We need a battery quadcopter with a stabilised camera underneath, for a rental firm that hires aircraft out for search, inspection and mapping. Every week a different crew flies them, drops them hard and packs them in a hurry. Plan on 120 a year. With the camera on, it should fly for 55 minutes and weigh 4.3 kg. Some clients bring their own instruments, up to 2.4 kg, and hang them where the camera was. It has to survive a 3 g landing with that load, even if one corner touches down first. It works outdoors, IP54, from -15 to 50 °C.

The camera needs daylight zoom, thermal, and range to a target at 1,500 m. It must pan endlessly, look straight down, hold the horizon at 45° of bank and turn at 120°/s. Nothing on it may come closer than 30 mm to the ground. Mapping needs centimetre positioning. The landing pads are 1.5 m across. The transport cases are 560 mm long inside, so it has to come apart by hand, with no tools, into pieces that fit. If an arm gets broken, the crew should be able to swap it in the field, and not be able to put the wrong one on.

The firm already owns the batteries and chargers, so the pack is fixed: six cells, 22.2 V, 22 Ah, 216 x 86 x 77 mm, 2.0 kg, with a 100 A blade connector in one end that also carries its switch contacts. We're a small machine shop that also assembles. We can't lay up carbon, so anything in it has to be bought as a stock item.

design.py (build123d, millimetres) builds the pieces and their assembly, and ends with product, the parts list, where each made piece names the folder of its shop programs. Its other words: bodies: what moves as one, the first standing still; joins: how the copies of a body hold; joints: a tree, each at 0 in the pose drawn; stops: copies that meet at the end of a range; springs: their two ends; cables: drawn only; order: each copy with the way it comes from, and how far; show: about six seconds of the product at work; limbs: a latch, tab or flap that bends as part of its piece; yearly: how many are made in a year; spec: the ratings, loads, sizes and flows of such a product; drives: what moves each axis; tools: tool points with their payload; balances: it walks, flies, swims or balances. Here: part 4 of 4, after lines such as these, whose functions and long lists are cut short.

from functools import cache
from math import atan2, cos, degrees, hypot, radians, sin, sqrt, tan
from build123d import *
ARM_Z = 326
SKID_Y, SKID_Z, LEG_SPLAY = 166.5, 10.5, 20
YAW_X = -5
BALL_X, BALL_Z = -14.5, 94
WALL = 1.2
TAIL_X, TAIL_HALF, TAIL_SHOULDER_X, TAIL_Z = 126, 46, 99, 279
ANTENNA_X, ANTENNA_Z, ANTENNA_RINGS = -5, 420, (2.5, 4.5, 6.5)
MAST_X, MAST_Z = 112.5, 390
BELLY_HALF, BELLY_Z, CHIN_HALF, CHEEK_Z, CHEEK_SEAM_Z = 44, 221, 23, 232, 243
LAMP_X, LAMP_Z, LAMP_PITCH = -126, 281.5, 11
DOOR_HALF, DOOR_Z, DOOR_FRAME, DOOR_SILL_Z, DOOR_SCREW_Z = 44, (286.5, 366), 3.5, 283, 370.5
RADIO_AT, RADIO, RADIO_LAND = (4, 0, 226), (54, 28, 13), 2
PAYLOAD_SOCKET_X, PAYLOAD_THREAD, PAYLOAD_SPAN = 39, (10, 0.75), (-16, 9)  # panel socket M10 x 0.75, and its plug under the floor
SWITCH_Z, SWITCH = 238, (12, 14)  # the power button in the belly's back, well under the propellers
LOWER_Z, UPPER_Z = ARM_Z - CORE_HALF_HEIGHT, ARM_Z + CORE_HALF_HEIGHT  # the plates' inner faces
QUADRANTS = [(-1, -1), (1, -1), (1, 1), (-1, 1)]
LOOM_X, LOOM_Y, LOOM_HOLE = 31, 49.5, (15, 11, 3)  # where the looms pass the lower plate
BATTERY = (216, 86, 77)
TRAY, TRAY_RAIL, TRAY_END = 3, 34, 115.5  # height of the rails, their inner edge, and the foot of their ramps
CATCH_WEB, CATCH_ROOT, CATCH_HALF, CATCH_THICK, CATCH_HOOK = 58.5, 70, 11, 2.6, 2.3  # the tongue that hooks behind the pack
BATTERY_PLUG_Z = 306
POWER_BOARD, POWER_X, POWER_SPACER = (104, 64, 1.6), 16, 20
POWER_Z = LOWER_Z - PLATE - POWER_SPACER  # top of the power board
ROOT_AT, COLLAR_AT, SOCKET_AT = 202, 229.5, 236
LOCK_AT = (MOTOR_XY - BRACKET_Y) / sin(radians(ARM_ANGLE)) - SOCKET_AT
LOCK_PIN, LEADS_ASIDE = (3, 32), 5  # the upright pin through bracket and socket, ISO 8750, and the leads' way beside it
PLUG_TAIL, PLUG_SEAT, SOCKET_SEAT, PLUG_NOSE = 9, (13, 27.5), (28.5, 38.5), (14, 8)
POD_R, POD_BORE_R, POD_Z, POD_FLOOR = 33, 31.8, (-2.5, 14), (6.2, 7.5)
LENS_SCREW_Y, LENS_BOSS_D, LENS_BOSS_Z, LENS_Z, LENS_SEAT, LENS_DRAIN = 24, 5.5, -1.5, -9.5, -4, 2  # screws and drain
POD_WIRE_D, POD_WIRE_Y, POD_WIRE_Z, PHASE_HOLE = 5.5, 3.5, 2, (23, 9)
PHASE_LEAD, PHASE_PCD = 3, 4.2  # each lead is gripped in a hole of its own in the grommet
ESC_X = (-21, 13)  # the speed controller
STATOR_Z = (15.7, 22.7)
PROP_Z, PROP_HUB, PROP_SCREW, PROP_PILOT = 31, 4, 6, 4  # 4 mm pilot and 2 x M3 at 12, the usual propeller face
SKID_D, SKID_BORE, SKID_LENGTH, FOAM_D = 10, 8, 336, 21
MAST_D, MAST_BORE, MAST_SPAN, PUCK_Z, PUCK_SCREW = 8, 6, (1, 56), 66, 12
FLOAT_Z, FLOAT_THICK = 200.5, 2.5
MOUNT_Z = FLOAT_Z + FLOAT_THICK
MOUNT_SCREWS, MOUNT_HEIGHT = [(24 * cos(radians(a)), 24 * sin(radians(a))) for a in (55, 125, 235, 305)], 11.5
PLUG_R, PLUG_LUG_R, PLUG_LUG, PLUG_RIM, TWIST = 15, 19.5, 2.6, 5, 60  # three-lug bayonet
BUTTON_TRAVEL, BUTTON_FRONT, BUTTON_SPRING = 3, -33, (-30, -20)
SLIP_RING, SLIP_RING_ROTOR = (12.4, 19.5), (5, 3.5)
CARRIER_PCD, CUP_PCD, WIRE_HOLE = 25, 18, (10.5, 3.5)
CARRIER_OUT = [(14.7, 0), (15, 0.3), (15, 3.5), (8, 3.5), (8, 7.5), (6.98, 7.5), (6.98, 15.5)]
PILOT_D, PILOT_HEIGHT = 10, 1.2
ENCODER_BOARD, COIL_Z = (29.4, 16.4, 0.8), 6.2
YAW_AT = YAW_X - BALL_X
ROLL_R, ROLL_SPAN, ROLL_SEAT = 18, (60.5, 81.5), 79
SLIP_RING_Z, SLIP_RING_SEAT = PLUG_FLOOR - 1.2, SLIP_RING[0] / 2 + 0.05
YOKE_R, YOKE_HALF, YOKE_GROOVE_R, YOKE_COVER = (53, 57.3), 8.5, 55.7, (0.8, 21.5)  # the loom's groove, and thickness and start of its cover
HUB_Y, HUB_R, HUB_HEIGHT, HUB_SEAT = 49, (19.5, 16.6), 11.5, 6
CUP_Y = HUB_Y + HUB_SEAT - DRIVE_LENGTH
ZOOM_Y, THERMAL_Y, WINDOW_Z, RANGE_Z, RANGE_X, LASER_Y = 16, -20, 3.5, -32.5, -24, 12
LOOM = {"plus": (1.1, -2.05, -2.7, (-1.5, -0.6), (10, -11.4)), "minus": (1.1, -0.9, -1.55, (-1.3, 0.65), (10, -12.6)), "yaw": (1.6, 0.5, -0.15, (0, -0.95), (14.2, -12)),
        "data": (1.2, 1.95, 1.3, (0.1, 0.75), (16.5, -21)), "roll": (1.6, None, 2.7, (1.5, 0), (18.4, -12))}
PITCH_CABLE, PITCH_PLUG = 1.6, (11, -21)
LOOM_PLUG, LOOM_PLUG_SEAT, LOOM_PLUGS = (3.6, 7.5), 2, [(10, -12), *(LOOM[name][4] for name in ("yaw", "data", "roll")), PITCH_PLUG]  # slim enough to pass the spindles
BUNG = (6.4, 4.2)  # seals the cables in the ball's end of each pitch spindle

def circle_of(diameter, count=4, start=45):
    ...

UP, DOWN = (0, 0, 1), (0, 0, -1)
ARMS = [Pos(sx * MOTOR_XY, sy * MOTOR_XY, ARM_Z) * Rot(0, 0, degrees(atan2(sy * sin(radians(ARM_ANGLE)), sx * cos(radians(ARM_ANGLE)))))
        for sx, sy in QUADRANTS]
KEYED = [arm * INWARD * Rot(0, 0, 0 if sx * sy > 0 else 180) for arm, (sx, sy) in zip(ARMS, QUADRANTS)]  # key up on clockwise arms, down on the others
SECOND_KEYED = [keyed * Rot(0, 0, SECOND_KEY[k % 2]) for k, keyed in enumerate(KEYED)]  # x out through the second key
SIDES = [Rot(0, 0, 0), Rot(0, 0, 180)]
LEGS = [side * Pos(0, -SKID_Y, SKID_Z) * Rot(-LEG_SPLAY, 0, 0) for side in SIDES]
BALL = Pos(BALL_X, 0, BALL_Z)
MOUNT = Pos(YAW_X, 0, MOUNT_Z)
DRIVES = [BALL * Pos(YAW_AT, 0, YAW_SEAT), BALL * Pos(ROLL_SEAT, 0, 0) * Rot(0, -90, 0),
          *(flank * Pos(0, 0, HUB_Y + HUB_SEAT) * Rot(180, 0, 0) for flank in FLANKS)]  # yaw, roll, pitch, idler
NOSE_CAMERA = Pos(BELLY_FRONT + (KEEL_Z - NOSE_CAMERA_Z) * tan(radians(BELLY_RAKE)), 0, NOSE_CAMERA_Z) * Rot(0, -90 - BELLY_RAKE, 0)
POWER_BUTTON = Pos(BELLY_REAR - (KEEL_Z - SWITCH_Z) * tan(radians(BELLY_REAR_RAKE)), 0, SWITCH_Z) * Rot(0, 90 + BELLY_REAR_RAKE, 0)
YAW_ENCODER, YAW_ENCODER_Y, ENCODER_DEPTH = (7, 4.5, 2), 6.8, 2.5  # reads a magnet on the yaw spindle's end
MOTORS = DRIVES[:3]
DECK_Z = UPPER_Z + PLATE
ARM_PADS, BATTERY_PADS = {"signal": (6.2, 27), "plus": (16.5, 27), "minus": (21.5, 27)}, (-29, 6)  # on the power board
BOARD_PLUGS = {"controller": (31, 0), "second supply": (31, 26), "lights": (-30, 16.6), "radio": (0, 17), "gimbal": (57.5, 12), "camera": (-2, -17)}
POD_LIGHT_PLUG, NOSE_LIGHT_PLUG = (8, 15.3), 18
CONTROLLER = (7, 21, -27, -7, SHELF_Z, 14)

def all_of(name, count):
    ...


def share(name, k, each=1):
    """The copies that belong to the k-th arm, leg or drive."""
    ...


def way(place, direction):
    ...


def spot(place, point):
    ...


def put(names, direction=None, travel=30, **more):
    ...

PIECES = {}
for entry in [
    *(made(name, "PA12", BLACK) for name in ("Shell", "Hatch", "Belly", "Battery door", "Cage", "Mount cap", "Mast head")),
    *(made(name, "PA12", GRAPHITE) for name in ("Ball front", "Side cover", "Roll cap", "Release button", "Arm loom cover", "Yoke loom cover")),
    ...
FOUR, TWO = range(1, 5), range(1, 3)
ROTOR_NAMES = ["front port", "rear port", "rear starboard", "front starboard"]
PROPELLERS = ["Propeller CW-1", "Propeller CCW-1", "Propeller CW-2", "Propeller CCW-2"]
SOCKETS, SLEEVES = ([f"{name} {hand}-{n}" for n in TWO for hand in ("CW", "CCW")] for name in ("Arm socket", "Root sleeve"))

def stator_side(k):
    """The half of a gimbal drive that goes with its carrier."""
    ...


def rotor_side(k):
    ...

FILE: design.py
BODIES = {
    "frame": ["Shell-1"],
    **{f"{name} rotor": [f"Motor bell-{k}", f"Motor magnet ring-{k}", f"Motor shaft-{k}", f"Shaft washer-{k}", f"Shaft screw-{k}", PROPELLERS[k - 1], f"Hub plate-{k}",
                         f"Bearing spacer-{k}", *share("Motor bearing inner", k, 2), *share("Propeller screw", k, 2)] for k, name in zip(FOUR, ROTOR_NAMES)},
    "yaw link": ["Yaw arm-1", "Loom bush-1", "Arm loom cover-1", "Yaw encoder-1", "Roll cap-1", "Slip ring rotor-1", "Drive tube-1", "Wire bush-4", *stator_side(1), *stator_side(2), *share("Carrier screw", 1, 4), *all_of("Roll cap screw", 4)],
    "roll link": ["Yoke-1", "Yoke loom cover-1", *all_of("Pitch hub", 2), *all_of("Hub screw", 4), *rotor_side(2), *stator_side(3), *stator_side(4), *share("Cup screw", 2, 4),
                  *share("Carrier screw", 2, 4), *share("Carrier screw", 3, 4)],
    "ball": ["Ball front-1", "Ball rear-1", "Sensor shelf-1", "Zoom camera-1", "Thermal camera-1", "Rangefinder-1", "Gimbal controller-1", "Zoom window-1",
             "Thermal window-1", "Range window-1", *all_of("Side cover", 2), *all_of("Cover screw", 12), *all_of("Shelf screw", 2), *all_of("Sensor screw", 6),
             *all_of("Laser window", 2), *all_of("Cover seal", 2), *all_of("Cover insert", 6), *all_of("Well screw", 8), *rotor_side(3), *rotor_side(4),
             *all_of("Sensor pin", 6), *all_of("Loom plug", 5), "Port bung-1", "Starboard bung-1", "Desiccant-1"],
    "button": ["Release button-1"],
}

LOCKED = [*((screw, f"{piece}-{k}") for k in FOUR for name, each, piece in (
              ("Shaft screw", 1, "Motor shaft"), ("Propeller screw", 2, "Motor bell"), ("Motor screw", 4, "Motor base"), ("Clamp screw", 2, "Motor pod"),
              ("Frame screw", 1, "Arm bracket"), ("Cage screw", 1, "Standoff")) for screw in share(name, k, each)),
          *((screw, "Leg frame-1") for screw in all_of("Leg socket screw", 8))]

JOINS = [
    *([screw, piece, "glue"] for screw, piece in LOCKED),
    *([name, "Shell-1", "press"] for name in ("Door insert-1", *all_of("Hatch insert", 4))), *([name, "Ball front-1", "press"] for name in all_of("Cover insert", 6)),
    # Self-adhesive tapes and pads
    ["Hatch gasket-1", "Shell-1", "glue"], ["Battery pad-1", "Battery door-1", "glue"], ["Door gasket-1", "Battery door-1", "glue"], ["Flight controller-1", "Damping pad-1", "glue"],
    *([name, "Upper plate-1", "glue"] for name in ("Damping pad-1", "RTK receiver-1", "ADSB receiver-1", *all_of("Battery strip", 2))),
    *([name, "Belly-1", "glue"] for name in ("Belly gasket-1", *all_of("Vent membrane", 2), *all_of("Link antenna", 2))),
    # Elastic sealant, all round
    *([name, "Belly-1", "glue"] for name in ("Video link radio-1", "Payload socket-1", "Power button-1", "Nose camera-1", *all_of("Nose LED", 3))),
    *([name, "Shell-1", "glue"] for name in ("Mast foot-1", *SOCKETS, *all_of("Leg socket", 2))), ["Battery plug-1", "Battery tray-1", "glue"],
    *([f"{name}-{k}", seats[k - 1], "glue"] for k in FOUR for name, seats in (("Arm receptacle", SOCKETS), ("Arm plug", SLEEVES))),
    *([name, "Ball front-1", "glue"] for name in ("Ball rear-1", "Zoom window-1", "Thermal window-1", "Range window-1", *all_of("Laser window", 2))),
    ["Mast tube-1", "Mast foot-1", "glue"], ["Mast head-1", "Mast tube-1", "glue"],
    *([name, "Nose light board-1", "solder"] for name in all_of("Nose LED", 3)),
    *([SOCKETS[k - 1], f"Arm bracket-{k}", "glue"] for k in FOUR),
    *([f"{name}-{k}", seats[k - 1], how] for k in FOUR for name, seats, how in (
        ("Socket pin", SOCKETS, "press"), ("Receptacle pin", SOCKETS, "press"), ("Key pin", SLEEVES, "press"), ("Second key pin", SLEEVES, "press"),
        ("Tube pin", SLEEVES, "press"), ("Arm tube", SLEEVES, "glue"))),
    *([f"{a}-{k}", f"{b}-{k}", how] for k in FOUR for a, b, how in (
        ("Socket pin", "Arm bracket", "press"), ("Pod pin", "Arm tube", "glue"), ("Motor pod", "Arm tube", "clamp"), ("Thermal pad", "Motor pod", "glue"), ("Speed controller", "Thermal pad", "glue"),
        ("Phase grommet", "Motor pod", "snap"), ("Motor stator", "Motor base", "glue"), ("Motor magnet ring", "Motor bell", "glue"), ("Motor shaft", "Motor bell", "press"),
        ("Hollow spindle", "Rotor cup", "press"), ("Spindle circlip", "Hollow spindle", "snap"))),
    *([f"Spindle liner-{k}", f"Hollow spindle-{k + 1}", "glue"] for k in (1, 2, 3)), *(["Drive tube-1", name, "glue"] for name in ("Slip ring rotor-1", "Yaw arm-1")),
    *([ring_name, f"{seat}-{k}", "press"] for k in FOUR for name, seat in (("Motor bearing outer", "Motor base"), ("Motor bearing inner", "Motor shaft"),
                                                                    ("Gimbal bearing outer", "Stator carrier"))
      for ring_name in share(name, k, 2)),
    # The gimbal's spindles slide in, so that no press works through the balls; anaerobic retaining compound cures with a 5 N weight on the rear inner ring, as preload
    *([ring_name, f"Hollow spindle-{k}", "glue"] for k in FOUR for ring_name in share("Gimbal bearing inner", k, 2)),
    *([f"{a}-{k}", f"{b}-{k}", "glue"] for k in (1, 2, 3) for a, b in (("Gimbal stator", "Stator carrier"), ("Encoder board", "Stator carrier"), ("Wire bush", "Stator carrier"),
                                                                     ("Gimbal magnet ring", "Rotor cup"))),
    *([name, "Yaw arm-1", "glue"] for name in ("Wire bush-4", "Loom bush-1", "Yaw encoder-1", "Arm loom cover-1")), ["Yoke loom cover-1", "Yoke-1", "glue"], ["Encoder magnet-1", "Hollow spindle-1", "glue"],
    *([f"{a}-{k}", f"{b}-{k}", how] for k in TWO for a, b, how in (
        ("Leg plug", "Leg tube", "glue"), ("Leg pin", "Leg plug", "press"), ("Leg sleeve", "Leg tube", "glue"), ("Tee", "Leg tube", "clamp"), ("Tee", "Leg tube", "glue"), ("Skid tube", "Tee", "glue"))),
    *([name, f"Skid tube-{k}", "glue"] for k in TWO for name in share("Skid foam", k, 2)),
    *([name, "Lower plate-1", "snap"] for name in all_of("Loom grommet", 4)), ["Battery-1", "Battery tray-1", "snap"],
    *([name, plate, "snap"] for name in all_of("Damper ball", 8) for plate in ("Cage-1", "Floating plate-1")),
    *([f"Drop pin knob-{k}", f"Drop pin-{k}", "snap"] for k in FOUR),
    *([name, "Mount cap-1", "glue"] for name in ("Payload contact block-1", *all_of("Ball plunger", 3))), ["Slip ring-1", "Gimbal plug-1", "glue"], ["Payload contact pad-1", "Slip ring-1", "glue"],
    *([name, "Sensor shelf-1", "glue"] for name in ("Gimbal controller-1", "Desiccant-1")), *([name, "Sensor shelf-1", "press"] for name in all_of("Sensor pin", 6)),
    *([name, "Gimbal controller-1", "press"] for name in all_of("Loom plug", 5)), ["Port bung-1", "Hollow spindle-3", "press"], ["Starboard bung-1", "Hollow spindle-4", "press"],
]

CENTRE = [BALL_X, 0, BALL_Z]
# Yaw is endless, through its slip ring. Roll ends where a pitch hub meets the yaw housing; pitch ends short of the hubs' lugs.
JOINTS = [
    *({"name": name, "type": "hinge", "on": "frame", "moves": f"{name} rotor", "at": spot(arm, (0, 0, PROP_Z)), "axis": [0, 0, 1]} for name, arm in zip(ROTOR_NAMES, ARMS)),
    {"name": "gimbal yaw", "type": "hinge", "on": "frame", "moves": "yaw link", "at": spot(DRIVES[0], (0, 0, 10)), "axis": [0, 0, 1]},
    {"name": "gimbal roll", "type": "hinge", "on": "yaw link", "moves": "roll link", "at": spot(DRIVES[1], (0, 0, 10)), "axis": [1, 0, 0], "range": [-55, 55]},
    {"name": "gimbal pitch", "type": "hinge", "on": "roll link", "moves": "ball", "at": CENTRE, "axis": [0, 1, 0], "range": [-100, 90]},
    {"name": "release", "type": "slide", "on": "frame", "moves": "button", "at": spot(MOUNT, (BUTTON_FRONT, 0, 5)), "axis": [1, 0, 0], "range": [0, BUTTON_TRAVEL]},
]

# A 5807 motor of 300 rpm/V gives 0.032 N m/A: 0.5 N m at 16 A for good, 0.9 N m at 28 A for a burst, and it can hold that up to 5,500 rpm.
# The propeller takes 0.3 N m at 2,850 rpm in hover, and 0.9 N m at 4,900 rpm, where it lifts 3.6 kgf.
# A 2307 gimbal motor of 15 ohms gives 0.07 N m/A: 0.03 N m at 0.43 A and 2.8 W for good, 0.05 N m at 0.7 A for seconds. Its Hall signals repeat seven times a turn:
# gravity tells roll and pitch which time it is, and an absolute encoder tells yaw.
DRIVE_LIST = [
    *({"joint": name, "by": [f"Motor stator-{k}", f"Motor magnet ring-{k}"], "rated": 0.5, "peak": 0.9, "speed": 33000, "brake": False} for k, name in zip(FOUR, ROTOR_NAMES)),
    {"joint": "gimbal yaw", "by": ["Gimbal magnet ring-1", "Gimbal stator-1"], "rated": 0.03, "peak": 0.05, "speed": 120, "brake": False},
    {"joint": "gimbal roll", "by": ["Gimbal stator-2", "Gimbal magnet ring-2"], "rated": 0.03, "peak": 0.05, "speed": 120, "brake": False},
    {"joint": "gimbal pitch", "by": ["Gimbal stator-3", "Gimbal magnet ring-3"], "rated": 0.03, "peak": 0.05, "speed": 120, "brake": False},
]


# ---------------------------------------------------------------- order of assembly
def group(name, *steps):
    return {"group": name, "steps": list(steps)}


def bearing(kind, n):
    return [f"{kind} bearing outer-{n}", f"{kind} bearing inner-{n}"]


def arm_steps(k):
    arm, keyed = ARMS[k - 1], KEYED[k - 1]
    out, inward = way(arm, (1, 0, 0)), way(arm, (-1, 0, 0))
    return [
        group(f"bell {k}", put(f"Motor bell-{k}"), put(f"Motor magnet ring-{k}", DOWN), put(f"Motor shaft-{k}", UP)),
        group(f"motor {k}", put(f"Motor base-{k}"), put(bearing("Motor", 2 * k - 1), DOWN), put(f"Bearing spacer-{k}", UP), put(bearing("Motor", 2 * k), UP), put(f"Motor stator-{k}", UP),
              put(f"@bell {k}", UP), put(f"Shaft washer-{k}", DOWN), put(f"Shaft screw-{k}", DOWN)),
        group(f"pod {k}", put(f"Motor pod-{k}"), put(f"Phase grommet-{k}", UP), put(f"@motor {k}", UP), put(share("Motor screw", k, 4), DOWN)),
        group(f"collar {k}", put(f"Arm collar-{k}"), put(f"Arm collar ring-{k}", out)),
        # The plug's leads are drawn through the tube into the open pod, and plugged into the speed controller before the lens goes on
        group(f"arm {k}", put(SLEEVES[k - 1]), put([f"Key pin-{k}", f"Tube pin-{k}"], way(keyed, (1, 0, 0))),
              put(f"Second key pin-{k}", way(SECOND_KEYED[k - 1], (1, 0, 0))), put(f"Arm plug-{k}", inward), put(f"Arm seal-{k}", inward),
              put(f"@collar {k}", out, 40), put(f"Arm tube-{k}", out, 40), put(f"Pod pin-{k}", DOWN), put(f"@pod {k}", out, 45), put(share("Clamp screw", k, 2), way(arm, (0, 1, 0))),
              put(f"Thermal pad-{k}", DOWN), put(f"Speed controller-{k}", DOWN), put(f"Light board-{k}", DOWN), put(f"Pod lens-{k}", DOWN), put(share("Lens screw", k, 2), DOWN)),
        put(f"@arm {k}", out, 40),
    ]


def leg_steps(k):
    leg = LEGS[k - 1]
    up, down, along = way(leg, UP), way(leg, DOWN), way(leg, (1, 0, 0))
    return [
        group(f"skid {k}", put(f"Tee-{k}"), put(f"Skid tube-{k}", along, 190), put(f"Skid foam-{2 * k - 1}", way(leg, (-1, 0, 0)), 165), put(f"Skid foam-{2 * k}", along, 165)),
        group(f"leg collar {k}", put(f"Leg collar-{k}"), put(f"Leg collar ring-{k}", down)),
        group(f"leg {k}", put(f"Leg tube-{k}"), put(f"Leg sleeve-{k}", up), put(f"@leg collar {k}", up),
              group(f"leg plug {k}", put(f"Leg plug-{k}"), put(f"Leg pin-{k}", along)), put(f"@leg plug {k}", up, 40), put(f"@skid {k}", down),
              put(f"Tee screw-{k}", way(leg, (0, -1, 0)))),
        put(f"@leg {k}", down, 25),
    ]


def drive_steps(k):
    front, back = way(DRIVES[k - 1], UP), way(DRIVES[k - 1], DOWN)
    return [
        group(f"cup {k}", put(f"Rotor cup-{k}"), put(f"Hollow spindle-{k}", front), *([put(f"Gimbal magnet ring-{k}", back)] if k < 4 else []), put(f"Spindle shim-{k}", back),
              *([put(f"Spindle liner-{k - 1}", back)] if k > 1 else [])),
        group(f"drive {k}", put(f"Stator carrier-{k}"), put(bearing("Gimbal", 2 * k - 1), back), put(bearing("Gimbal", 2 * k), front),
              *([put(f"Wire bush-{k}", back), put(f"Encoder board-{k}", front), put(f"Gimbal stator-{k}", front)] if k < 4 else []), put(f"@cup {k}", front), put(f"Spindle circlip-{k}", back)),
    ]


FORWARD, AFT, PORT, STARBOARD = (-1, 0, 0), (1, 0, 0), (0, -1, 0), (0, 1, 0)
OUTBOARD = [PORT, STARBOARD]
FACE_SCREWS = [share("Cover screw", k, 6)[2:5] for k in TWO]
ORDER = [
    # Core
    put("Lower plate-1"), put(all_of("Loom grommet", 4), UP),
    put(all_of("Standoff", 4) + all_of("Board spacer", 4), DOWN), put(all_of("Standoff screw", 8), UP),
    put("Battery tray-1", UP), put(all_of("Tray screw", 4), DOWN),
    put(all_of("Arm bracket", 4), UP), put(all_of("Plate screw", 4), DOWN), put("Leg frame-1", DOWN, 80), put(all_of("Frame screw", 4), DOWN),
    group("deck", put("Upper plate-1"), put(all_of("Battery strip", 2), DOWN)), put("@deck", UP), put(all_of("Plate screw", 12)[4:], UP),
    put("Power board-1", DOWN, 50), put(all_of("Board screw", 4), DOWN), put("Battery plug-1", UP),  # the plug's leads are soldered to the board on the bench
    put(["Damping pad-1", "RTK receiver-1", "ADSB receiver-1"], UP), put("Flight controller-1", UP),

    # Shell, sockets and belly
    group("shell", put("Shell-1"), put(all_of("Hatch insert", 4), UP), put("Door insert-1", AFT), put("Hatch gasket-1", UP)), put("@shell", UP, 130),
    *(step for k in FOUR for step in (group(f"socket {k}", put(SOCKETS[k - 1]), put(f"Receptacle pin-{k}", way(KEYED[k - 1], (1, 0, 0))),
                                            put(f"Arm receptacle-{k}", way(ARMS[k - 1], (1, 0, 0)), 45)),
                                      put(f"@socket {k}", way(ARMS[k - 1], (1, 0, 0)), 75))),
    put(all_of("Socket pin", 4), DOWN, 80),  # with the leads drawn aside, and before the seats' retaining compound cures
    *(step for k in TWO for step in (put(f"Leg socket-{k}", OUTBOARD[k - 1]), put(share("Leg socket screw", k, 4), OUTBOARD[k - 1]))),
    group("nose lights", put("Nose light board-1"), put(all_of("Nose LED", 3), FORWARD)),
    group("belly", put("Belly-1"), put("@nose lights", AFT, 15), put("Nose camera-1", way(NOSE_CAMERA, DOWN), 20),
          put(["Video link radio-1", "Payload socket-1", "Belly gasket-1", *all_of("Link antenna", 2), *all_of("Vent membrane", 2), *all_of("Standoff seal", 4)], UP, 60),
          put("Payload socket nut-1", DOWN), put("Power button-1", way(POWER_BUTTON, UP))),
    put("@belly", DOWN, 75),
    # Gimbal
    *(step for k in FOUR for step in drive_steps(k)),
    *(group(f"cover {k}", put(f"Side cover-{k}"), put(f"Cover seal-{k}", OUTBOARD[2 - k]), put(f"@drive {k + 2}", OUTBOARD[k - 1]), put(share("Well screw", k, 4), OUTBOARD[2 - k])) for k in TWO),
    group("sensors", put("Sensor shelf-1"), put(all_of("Sensor pin", 4), UP), put(["Sensor pin-5", "Sensor pin-6", "Desiccant-1"], DOWN),
          put(["Zoom camera-1", "Thermal camera-1", "Gimbal controller-1"], UP), put(all_of("Sensor screw", 4), DOWN), put("Rangefinder-1", DOWN), put(["Sensor screw-5", "Sensor screw-6"], UP, 40)),
    group("face", put("Ball front-1"), put(["Zoom window-1", "Thermal window-1", "Range window-1", *all_of("Laser window", 2)], FORWARD),
          *(put(share("Cover insert", k, 3), OUTBOARD[k - 1]) for k in TWO)),
    group("ball", put("Ball rear-1"), put("@sensors", FORWARD, 40), put(all_of("Shelf screw", 2), FORWARD, 60),
          *(step for k in TWO for step in (put(f"@cover {k}", OUTBOARD[k - 1]), put([name for name in share("Cover screw", k, 6) if name not in FACE_SCREWS[k - 1]], OUTBOARD[k - 1])))),
    group("roll", put("Yoke-1"), put("@drive 2", AFT), put(share("Cup screw", 2, 4), FORWARD)),
    group("yaw", put("Gimbal plug-1"), put("@drive 1", DOWN), put("Encoder magnet-1", DOWN), put(share("Cup screw", 1, 4), UP, 40), put(["Slip ring-1", "Slip ring rotor-1"], UP, 45), put("Drive tube-1", DOWN),
          put("Payload contact pad-1", UP)),
    # The loom is laid down the arm, through the roll spindle and round the yoke, and covered
    group("gimbal", put("Yaw arm-1"), put("Loom bush-1", AFT, 10), put("Yaw encoder-1", UP), put("@yaw", UP), put(share("Carrier screw", 1, 4), DOWN), put("@roll", FORWARD, 25), put("Wire bush-4", AFT),
          put("Roll cap-1", AFT), put(all_of("Roll cap screw", 4), AFT), put("Arm loom cover-1", (0.6, 0, 0.8)), put("Yoke loom cover-1", FORWARD, 40)),
    # Payload mount, with the gimbal's arm twisted into it; its lead is plugged in before the cage goes up
    group("cap", put("Mount cap-1"), put(all_of("Ball plunger", 3), DOWN), put("Payload contact block-1", UP)),
    group("cage", put("Cage-1"), put(all_of("Damper ball", 8), UP), put("Floating plate-1", UP, 40), put(all_of("Drop pin", 4), DOWN, 40), put(all_of("Drop pin knob", 4), UP),
          put("@gimbal", DOWN, 25, turn={"at": [YAW_X, 0, MOUNT_Z], "axis": [0, 0, 1], "angle": TWIST}),
          put("Release button-1", UP), put("Button spring-1", UP), put("@cap", UP), put(all_of("Mount screw", 4), UP)),
    put("Payload plug-1", DOWN), put("@cage", DOWN), put(all_of("Cage screw", 4), DOWN, 45),
    # The ball goes in with its face off. The loom's plugs pass the spindles one by one; they are plugged in and sealed, the sensors' aim is checked, and the face goes on last
    put("@ball", FORWARD, 110),
    *(step for k in TWO for step in (put(f"Pitch hub-{k}", OUTBOARD[k - 1]), put(share("Carrier screw", k + 1, 4) + share("Hub screw", k, 2), OUTBOARD[k - 1]))),
    *(put(name, path=[[0, -side * (BUNG[1] + 1), 0], [0, 0, 25], [-70, 0, 0]]) for name, side in (("Port bung-1", -1), ("Starboard bung-1", 1))),
    put(all_of("Loom plug", 5), path=[[0, 0, 6], [-70, 0, 0]]), put("@face", FORWARD, 45), *(put(FACE_SCREWS[k - 1], OUTBOARD[k - 1]) for k in TWO),
    *leg_steps(1), *leg_steps(2),
    # Battery, hatch, antennas, arms and, last, the propellers
    put("Battery-1", AFT, 240),
    group("door", put("Battery door-1"), put(["Battery pad-1", "Door gasket-1", "Door screw retainer-1"], FORWARD)),
    put("@door", path=[[0, 0, 1.6], [30, 0, 0]], turn={"at": [TAIL_X + WALL, 0, DOOR_Z[0] - 2], "axis": [0, 1, 0], "angle": 7}), put("Door thumb screw-1", AFT),
    group("hatch", put("Hatch-1"), put("Antenna jack-1", DOWN), put("Jack nut-1", UP), put("Helix antenna-1", UP)),
    put(all_of("Hatch screw seal", 4), UP), put("@hatch", UP), put(all_of("Hatch screw", 4), UP),
    group("mast", put("Mast head-1"), put(["GNSS puck-1", *all_of("Puck light", 2)], UP), put(all_of("Puck screw", 2), DOWN), put("Mast tube-1", DOWN), put("Mast foot-1", DOWN)),
    put("@mast", UP),
    *(step for k in FOUR for step in arm_steps(k)),
    put(PROPELLERS, UP), put(all_of("Hub plate", 4), UP), put(all_of("Propeller screw", 8), UP),
]


# ---------------------------------------------------------------- cables
def cable(d, colour, *stations):
    """Stations are (body, place, point, direction)."""
    return {"d": d, "finish": f"{colour} rubber", "through": [[body, spot(place, point), way(place, Vector(to).normalized())] for body, place, point, to in stations]}


def run(body, place, *stations):
    return [(body, place, point, to) for point, to in stations]


def fixed(*stations):
    return run("frame", Location(), *stations)


def arm_cables(k):
    arm, (sx, sy) = ARMS[k], QUADRANTS[k]
    cables = []
    for lead, d, colour, y, lift in (("signal", 2, "white", 1.9, 3.5), ("plus", 3, "red", 4.6, 0), ("minus", 3, "black", -POD_WIRE_Y, -3.5)):
        cables.append(cable(d, colour, *run("frame", arm, *(((-u, y, POD_WIRE_Z), FORWARD) for u in (-ESC_X[0], 50, SOCKET_AT + PLUG_TAIL)))))
        down_x, (pad_x, pad_y) = LOOM_X - 1.1 * lift, ARM_PADS[lead]
        across = (sx * (pad_x - down_x), sy * (pad_y - 39), 0)
        if lead == "signal":  # to the top of the power board
            to_plug = [((sx * (down_x + pad_x) / 2, sy * 37, 274), (across[0], -sy * 20, -3)), ((sx * pad_x, sy * pad_y, POWER_Z), DOWN)]
        else:  # past its edge, and up into the XT30 under it
            to_plug = [((sx * down_x, sy * 39, POWER_Z), DOWN), ((sx * down_x, sy * 39, XT30_END), DOWN), ((sx * (down_x + pad_x) / 2, sy * (39 + pad_y) / 2, XT30_END - 9.5), across),
                       ((sx * pad_x, sy * pad_y, XT30_END), UP), ((sx * pad_x, sy * pad_y, UNDER_BOARD), UP)]
        cables.append(cable(d, colour, *run("frame", arm, ((-SOCKET_AT - SOCKET_SEAT[1], 0, lift), FORWARD), ((-SOCKET_AT - LOCK_AT, sx * sy * LEADS_ASIDE, lift), FORWARD)),
                            *fixed(((sx * 50, sy * 47, ARM_Z + lift), (-sx, 0, 0)), ((sx * down_x, sy * 47, ARM_Z - 17), DOWN), ((sx * down_x, sy * 47, LOWER_Z), DOWN), *to_plug)))
    cables += [cable(PHASE_LEAD, colour, *run("frame", arm, ((ESC_X[1], 2 * y, 1), AFT), ((PHASE_HOLE[0] + x, y, POD_FLOOR[1]), UP), ((PHASE_HOLE[0] + x, y, STATOR_Z[0] - 2.5), UP)))
               for (x, y), colour in zip(circle_of(PHASE_PCD, 3, 0), ("yellow", "red", "black"))]
    x, y = POD_LIGHT_PLUG
    return cables + [cable(1, colour, *run("frame", arm, ((ESC_X[1], 7.5, 2 + k), AFT), ((ESC_X[1] + 4.3 + k / 2, 11.4 + k / 2, 1 + k / 2), STARBOARD), ((x + 4.5, y + k, LENS_BOSS_Z + 1.5), FORWARD)))
                     for k, colour in ((-1, "red"), (0, "white"), (1, "black"))]


def down_the_arm(name):
    """From the port of the yaw housing to the back of the roll spindle."""
    _, y, _, (a, b), _ = LOOM[name]
    return run("yaw link", BALL, ((25.5, y, 57.5), (1, 0, -0.3)), ((40, y, 46.7), (0.8, 0, -0.6)), ((57, y, 32), (0.71, 0, -0.7)), ((67.2, y, 20.7), (0.62, 0, -0.78)), ((74.5, y, 16.8), AFT),
               ((81, y, 15.6), (1, 0, -0.38)), ((86.5, (y + a) / 2, 7.8), DOWN), ((ROLL_SEAT, a, b), FORWARD))


def to_the_ball(name):
    """Through the roll spindle, round the yoke and in through the starboard hub to the controller."""
    _, _, z, (a, b), (x, y) = LOOM[name]
    r, bung = (YOKE_R[0] + YOKE_COVER[0] + YOKE_GROOVE_R) / 2, CUP_Y - PILOT_HEIGHT
    return [*run("roll link", BALL, ((60, b, a), FORWARD), *(((r * cos(radians(t)), r * sin(radians(t)), z), (-sin(radians(t)), cos(radians(t)), 0)) for t in (8, 37, 66)),
                 ((16.6, 54.2, z), (-0.55, 0.83, 0)), ((11.5, 57.4, z), (-0.97, 0.25, 0)), ((5.3 + b, 57.9, a), FORWARD), ((b, 52.6, a), PORT)),
            *run("ball", BALL, ((a, bung + BUNG[1], b), PORT), ((a, bung, b), PORT), ((a, 28.9, b + 4.9), UP), ((a, 28.9, 19), UP), ((a, 23, PLUG_TOP + 5.5), PORT),
                 ((x, y + 5.5, PLUG_TOP + 5.5), PORT), ((x, y, PLUG_TOP), DOWN))]


def over_the_dampers(y):
    """From the quick mount through a slack loop and up into the plug under the belly."""
    end = BELLY_Z + PAYLOAD_SPAN[0]
    return fixed(((YAW_X, y, MOUNT_Z + MOUNT_HEIGHT), (1, 0, 0.7)), ((YAW_X + 10, y, 217.3), AFT), ((22, y, 217.3), AFT), ((28, y, 211), DOWN), ((28, y, end), DOWN), ((33.5, y, end - 5.5), AFT),
                 ((PAYLOAD_SOCKET_X, y, end), UP))


def to_the_controller(side, *down):
    """From the flight controller's flank through a rear loom hole."""
    return fixed(((26, 22 * side, 378), (0, side, 0)), ((26, 40 * side, 378), (0, side, 0)), ((26, 51.5 * side, 366), DOWN), ((27, 51.5 * side, LOWER_Z), DOWN), ((26, 40 * side, 274), (0, -side, 0)), *down)


UNDER_BOARD = POWER_Z - POWER_BOARD[2]
XT30_END, RADIO_TOP, SOCKET_TOP, PLUG_TOP = UNDER_BOARD - 18, RADIO_AT[2] + RADIO[2], BELLY_Z + PAYLOAD_SPAN[1], CONTROLLER[5] - LOOM_PLUG_SEAT + LOOM_PLUG[1]

# Rails. 22.2 V from the battery (330 A allowed; 21 A in hover, 100 A with all four motors at their peak) through its protection, its switch and the blade plug to the power board, on 10 AWG.
# The power button under the tail works the battery's switch through two contacts of that plug. Shunts in the four arm outlets tell the flight controller the current.
# Five converters on the power board, each with a fuse of its own, so that a short on one rail leaves the others up:
#   5 V 1 A, twice, for nothing but the flight controller (0.8 A with RTK receiver, GNSS puck and ADS-B receiver); each has its own lead and input, and either is enough.
#   5 V 3 A for the lights in the pods and the nose.
#   12 V 3 A for the radio (0.33 A), and through a further fuse for the nose camera.
#   12 V 5 A for the payload; this gimbal takes 1.3 A at rated torque, and 2.5 A with all three drives at their peak.
# Rotor motors: one 40 A speed controller in each pod, fed through an XT30 and the arm's plug by two 16 AWG wires; three 16 AWG phase leads to the stator; it senses the rotor by back EMF.
# The arm's signal cable carries the throttle and the lights' 5 V; the speed controller passes the 5 V and the colour on to the light board.
# The flight controller's harness carries the four throttles, the radio's serial line and the payload's CAN to the power board. Nose camera and gimbal each have a video cable to the radio.
# Gimbal: 20 AWG from a Micro-Fit plug through the belly's socket to the quick mount; three 2 A ways a pole through contacts and slip ring; 24 AWG to the controller in the ball.
# One data cable takes CAN and Ethernet the same way. From the controller one cable goes to each drive, with three 28 AWG phases and the encoders' wires, and one to each sensor.
# No brakes. The handset cuts the throttles, and the power button cuts the supply.
CABLES = [
    *(cable(4.4, colour, *fixed(((-BATTERY[0] / 2 - 10, y, BATTERY_PLUG_Z - 7), DOWN), ((-112, y, 280), (1, 0, -1)), ((-90, y, 264), (1, 0, -0.55)), ((-60, y, 250.5), (1, 0, -0.3)),
                                ((BATTERY_PADS[0] - 14, y, UNDER_BOARD - 14), AFT), ((BATTERY_PADS[0], y, UNDER_BOARD), UP)))
      for y, colour in ((BATTERY_PADS[1], "red"), (-BATTERY_PADS[1], "black"))),
    *(each for k in range(4) for each in arm_cables(k)),
    cable(1.5, "black", *run("frame", POWER_BUTTON, ((0, 0, -SWITCH[1]), DOWN)),
          *fixed(((36, 0, 251), FORWARD), ((-45, 0, 249), FORWARD), ((-90, 0, 264), (-1, 0, 0.55)), ((-112, 0, 280), (-1, 0, 1)), ((-BATTERY[0] / 2 - 10, 0, BATTERY_PLUG_Z - 7), UP))),
    cable(2.8, "grey", *to_the_controller(-1, ((26, -23, 274), STARBOARD), ((30, -9, 274), STARBOARD), ((*BOARD_PLUGS["controller"], POWER_Z), DOWN))),
    cable(2, "grey", *to_the_controller(1, ((*BOARD_PLUGS["second supply"], POWER_Z), DOWN))),
    cable(2, "grey", *fixed(((*BOARD_PLUGS["radio"], UNDER_BOARD), DOWN), ((0, 10, RADIO_TOP), DOWN))),
    *(cable(1.8, colour, *over_the_dampers(y)) for y, colour in ((-1.9, "blue"), (0, "black"), (1.9, "red"))),
    *(cable(d, colour, *fixed(((PAYLOAD_SOCKET_X + dx, 1.5 + dy, SOCKET_TOP), UP), ((48 + dx, 10 + dy, 238), (1, 0.7, 0.5)), ((BOARD_PLUGS["gimbal"][0] + dx, BOARD_PLUGS["gimbal"][1] + dy, XT30_END + 4), UP),
                              ((BOARD_PLUGS["gimbal"][0] + dx, BOARD_PLUGS["gimbal"][1] + dy, UNDER_BOARD), UP)))
      for d, colour, dx, dy in ((1.8, "red", -1.5, -1.5), (1.8, "black", -1.5, 1.5), (1.2, "white", 1.5, 0))),
    cable(1.5, "blue", *fixed(((PAYLOAD_SOCKET_X, -1.5, SOCKET_TOP), UP), ((PAYLOAD_SOCKET_X, -1.5, RADIO_TOP), UP), ((33, -3, RADIO_TOP + 6), FORWARD), ((27, -4, RADIO_TOP), DOWN))),
    cable(1.5, "grey", *fixed(((*BOARD_PLUGS["camera"], UNDER_BOARD), DOWN), ((-20, -14, 244), FORWARD), ((-52, -1.5, 242), (-1, 0, 0.2))), *run("frame", NOSE_CAMERA, ((0, -1.5, -17), UP))),
    cable(1.5, "yellow", *run("frame", NOSE_CAMERA, ((0, 1.5, -17), DOWN)), *fixed(((-52, 1.5, 242), (1, 0, -0.3)), ((-23, 3, 233), AFT))),
    *(cable(1.1, colour, *run("frame", Pos(0, dy, 0), ((LAMP_X + 1, NOSE_LIGHT_PLUG, LAMP_Z), AFT), ((-95, 18, 272), AFT), ((-40, 16.6, 271), AFT), ((*BOARD_PLUGS["lights"], POWER_Z), DOWN)))
      for dy, colour in ((-0.6, "red"), (0.6, "black"))),
    *(cable(1.1, "black", *run("frame", side, ((0, RADIO[1] / 2, 232), STARBOARD), ((0, 32, 232), STARBOARD), ((0, BELLY_HALF - WALL - 0.6, CHEEK_SEAM_Z), UP))) for side in SIDES),
    cable(2.4, "black", *fixed(((MAST_X, 0, MAST_Z + PUCK_Z), DOWN), ((MAST_X, 0, MAST_Z - 12), DOWN), ((MAST_X - 8, 0, 370), FORWARD), ((80, 0, 381), FORWARD), ((62, -7, 381), FORWARD),
                               ((42, -8, DECK_Z + 11), FORWARD))),
    cable(1.8, "black", *fixed(((ANTENNA_X, 0, ANTENNA_Z - 9), DOWN), ((10, 0, 394), AFT), ((50, 0, 390), AFT), ((60, 0, DECK_Z + 10), DOWN))),
    cable(1.5, "grey", *fixed(((48, 8, DECK_Z + 6), FORWARD), ((42, 8, DECK_Z + 6), FORWARD))),
    cable(1.5, "grey", *fixed(((-50, 8, DECK_Z + 6), AFT), ((-42, 8, DECK_Z + 6), AFT))),
    *(cable(1.2, colour, *run("frame", MOUNT, ((0, 6.5 * side, -1), (0, side, 0)), ((0, 10.4 * side, -5), DOWN), ((0, SLIP_RING[0] / 2 * side, -9), (0, -side, 0))))
      for side, colour in ((-1, "red"), (1, "black"))),
    *(cable(LOOM[name][0], colour, *run("yaw link", MOUNT, ((0, y, SLIP_RING_Z - SLIP_RING_ROTOR[1]), DOWN)),
            *run("yaw link", BALL, ((YAW_AT, y, 62), DOWN), ((YAW_AT + 5, y, 57), AFT), ((YAW_AT + 10, LOOM[name][1], 57.4), AFT)), *down_the_arm(name), *to_the_ball(name))
      for name, colour, y in (("plus", "red", -1.2), ("minus", "black", 0), ("data", "blue", 1.2))),
    cable(LOOM["yaw"][0], "grey", *run("yaw link", DRIVES[0], ((WIRE_HOLE[0], 0, COIL_Z), DOWN), ((WIRE_HOLE[0], 0, 1.8), DOWN)), *down_the_arm("yaw"), *to_the_ball("yaw")),
    cable(0.7, "white", *run("yaw link", DRIVES[0], ((YAW_ENCODER[0] / 2, YAW_ENCODER_Y - 1, -1.5), (1, -0.7, 0)), ((7.3, 2.3, -1.7), (0.72, -0.69, 0)), ((WIRE_HOLE[0] - 0.7, 0.4, 1.2), UP),
                             ((WIRE_HOLE[0] - 0.7, 0.4, COIL_Z), UP))),
    cable(LOOM["roll"][0], "grey", *run("yaw link", BALL, ((ROLL_SEAT - COIL_Z, 0, WIRE_HOLE[0]), AFT), ((82.5, 0, WIRE_HOLE[0]), AFT), ((87.8, 0.8, WIRE_HOLE[0] / 2), (0, 0.15, -1)),
                                        ((82.5, *LOOM["roll"][3]), FORWARD)), *to_the_ball("roll")),
    cable(PITCH_CABLE, "grey", *run("roll link", BALL, ((WIRE_HOLE[0], COIL_Z - HUB_Y - HUB_SEAT, 0), PORT), ((WIRE_HOLE[0], -52.9, 0), PORT), ((5.25, -58.1, 0), FORWARD), ((0, -52.9, 0), STARBOARD)),
          *run("ball", BALL, ((0, PILOT_HEIGHT - CUP_Y, 0), STARBOARD), ((0, -28, 5.8), UP), ((0.5, -25, PLUG_TOP), UP), ((5.8, -23, PLUG_TOP + 5.6), (1, 0.38, 0)), ((*PITCH_PLUG, PLUG_TOP), DOWN))),
    *(cable(0.6, "white", *run(body, drive, ((WIRE_HOLE[0], 0.6 * side, COIL_Z - 0.3), (0, side, 0)), ((10.1, 5.3 * side, CARRIER_OUT[2][1] + ENCODER_BOARD[2]), (0, side, -1))))
      for body, drive in zip(("yaw link", "yaw link", "roll link"), MOTORS) for side in (-1, 1)),  # the Hall wires, from the end of each drive's cable to its board
    cable(1.5, "white", *run("ball", BALL, ((14, ZOOM_Y - 12, 4), PORT), ((14, CONTROLLER[3], 4), PORT))),
    cable(1.5, "white", *run("ball", BALL, ((-3, -14, 4), AFT), ((CONTROLLER[0], -14, 4), AFT))),
    cable(1.5, "white", *run("ball", BALL, ((-15, -3, -19), FORWARD), ((-20, -3, -13), UP), ((-14, -3, -6), AFT), ((6, -2, -6), AFT), ((12, CONTROLLER[3], -6), PORT))),
]

SPIN = {name: 2160 * (-1 if k % 2 == 0 else 1) for k, name in enumerate(ROTOR_NAMES)}
spun = lambda turns: {name: angle * turns for name, angle in SPIN.items()}

product = {
    "name": "Industrial quadcopter drone with ball gimbal camera",
    "yearly": 120,
    "pieces": PIECES,
    "bodies": BODIES,
    "joins": JOINS,
    "joints": JOINTS,
    "limbs": [{"name": "battery catch", "of": "Battery tray-1", "box": [[CATCH_ROOT + 0.5, -CATCH_HALF - 0.5, -1], [TRAY_END + 1, CATCH_HALF + 0.5, TRAY + CATCH_HOOK + 1]],
               "at": [CATCH_ROOT, 0, LOWER_Z + CATCH_THICK / 2], "axis": [0, 1, 0], "range": [0, 4]}],
    "stops": [{"joint": "release", "at": at, "between": ["Release button-1", "Mount cap-1"]} for at in (0, BUTTON_TRAVEL)],
    "springs": [{"copy": "Button spring-1", "from": ["button", spot(MOUNT, (BUTTON_SPRING[0], 0, 7.5))], "to": ["frame", spot(MOUNT, (BUTTON_SPRING[1], 0, 7.5))]}],
    "drives": DRIVE_LIST,
    "tools": [{"on": "Floating plate-1", "at": [YAW_X, 0, FLOAT_Z], "payload_kg": 1.85}],  # the bayonet is the flange: a payload of 2.4 kg takes the place of this 0.55 kg gimbal
    "balances": True,
    "cables": CABLES,
    "order": ORDER,
    "show": [
        {"move": spun(0.5), "seconds": 1, "steady": True},
        {"move": {**spun(1.5), "gimbal yaw": 100, "gimbal pitch": -35}, "seconds": 1.5, "steady": True},
        {"move": {**spun(2.5), "gimbal yaw": -100, "gimbal roll": 30}, "seconds": 1.5, "steady": True},
        {"move": {**spun(3.25), "gimbal yaw": -30, "gimbal roll": -30, "gimbal pitch": -95}, "seconds": 1.2, "steady": True},
        {"move": {**spun(4), "gimbal yaw": 0, "gimbal roll": 0, "gimbal pitch": 0}, "seconds": 1.2, "steady": True},
    ],
    "spec": {"grams": 4300, "volts": 22.2, "watts": 420, "run_hours": 0.92, "ip": 54, "use": "outdoor", "celsius": [-15, 50], "rpm": 5500,
             # Peak thrust on an arm, which the aircraft's inertia takes up, and half of a landing at 3 g with the full payload, on the tip of a skid
             "loads": [{"on": "Motor base-1", "newtons": 35, "way": [0, 0, 1]}, {"on": "Skid tube-1", "newtons": 100, "way": [0, 0, 1], "at": [-SKID_LENGTH / 2, -SKID_Y, SKID_Z]}]},
}
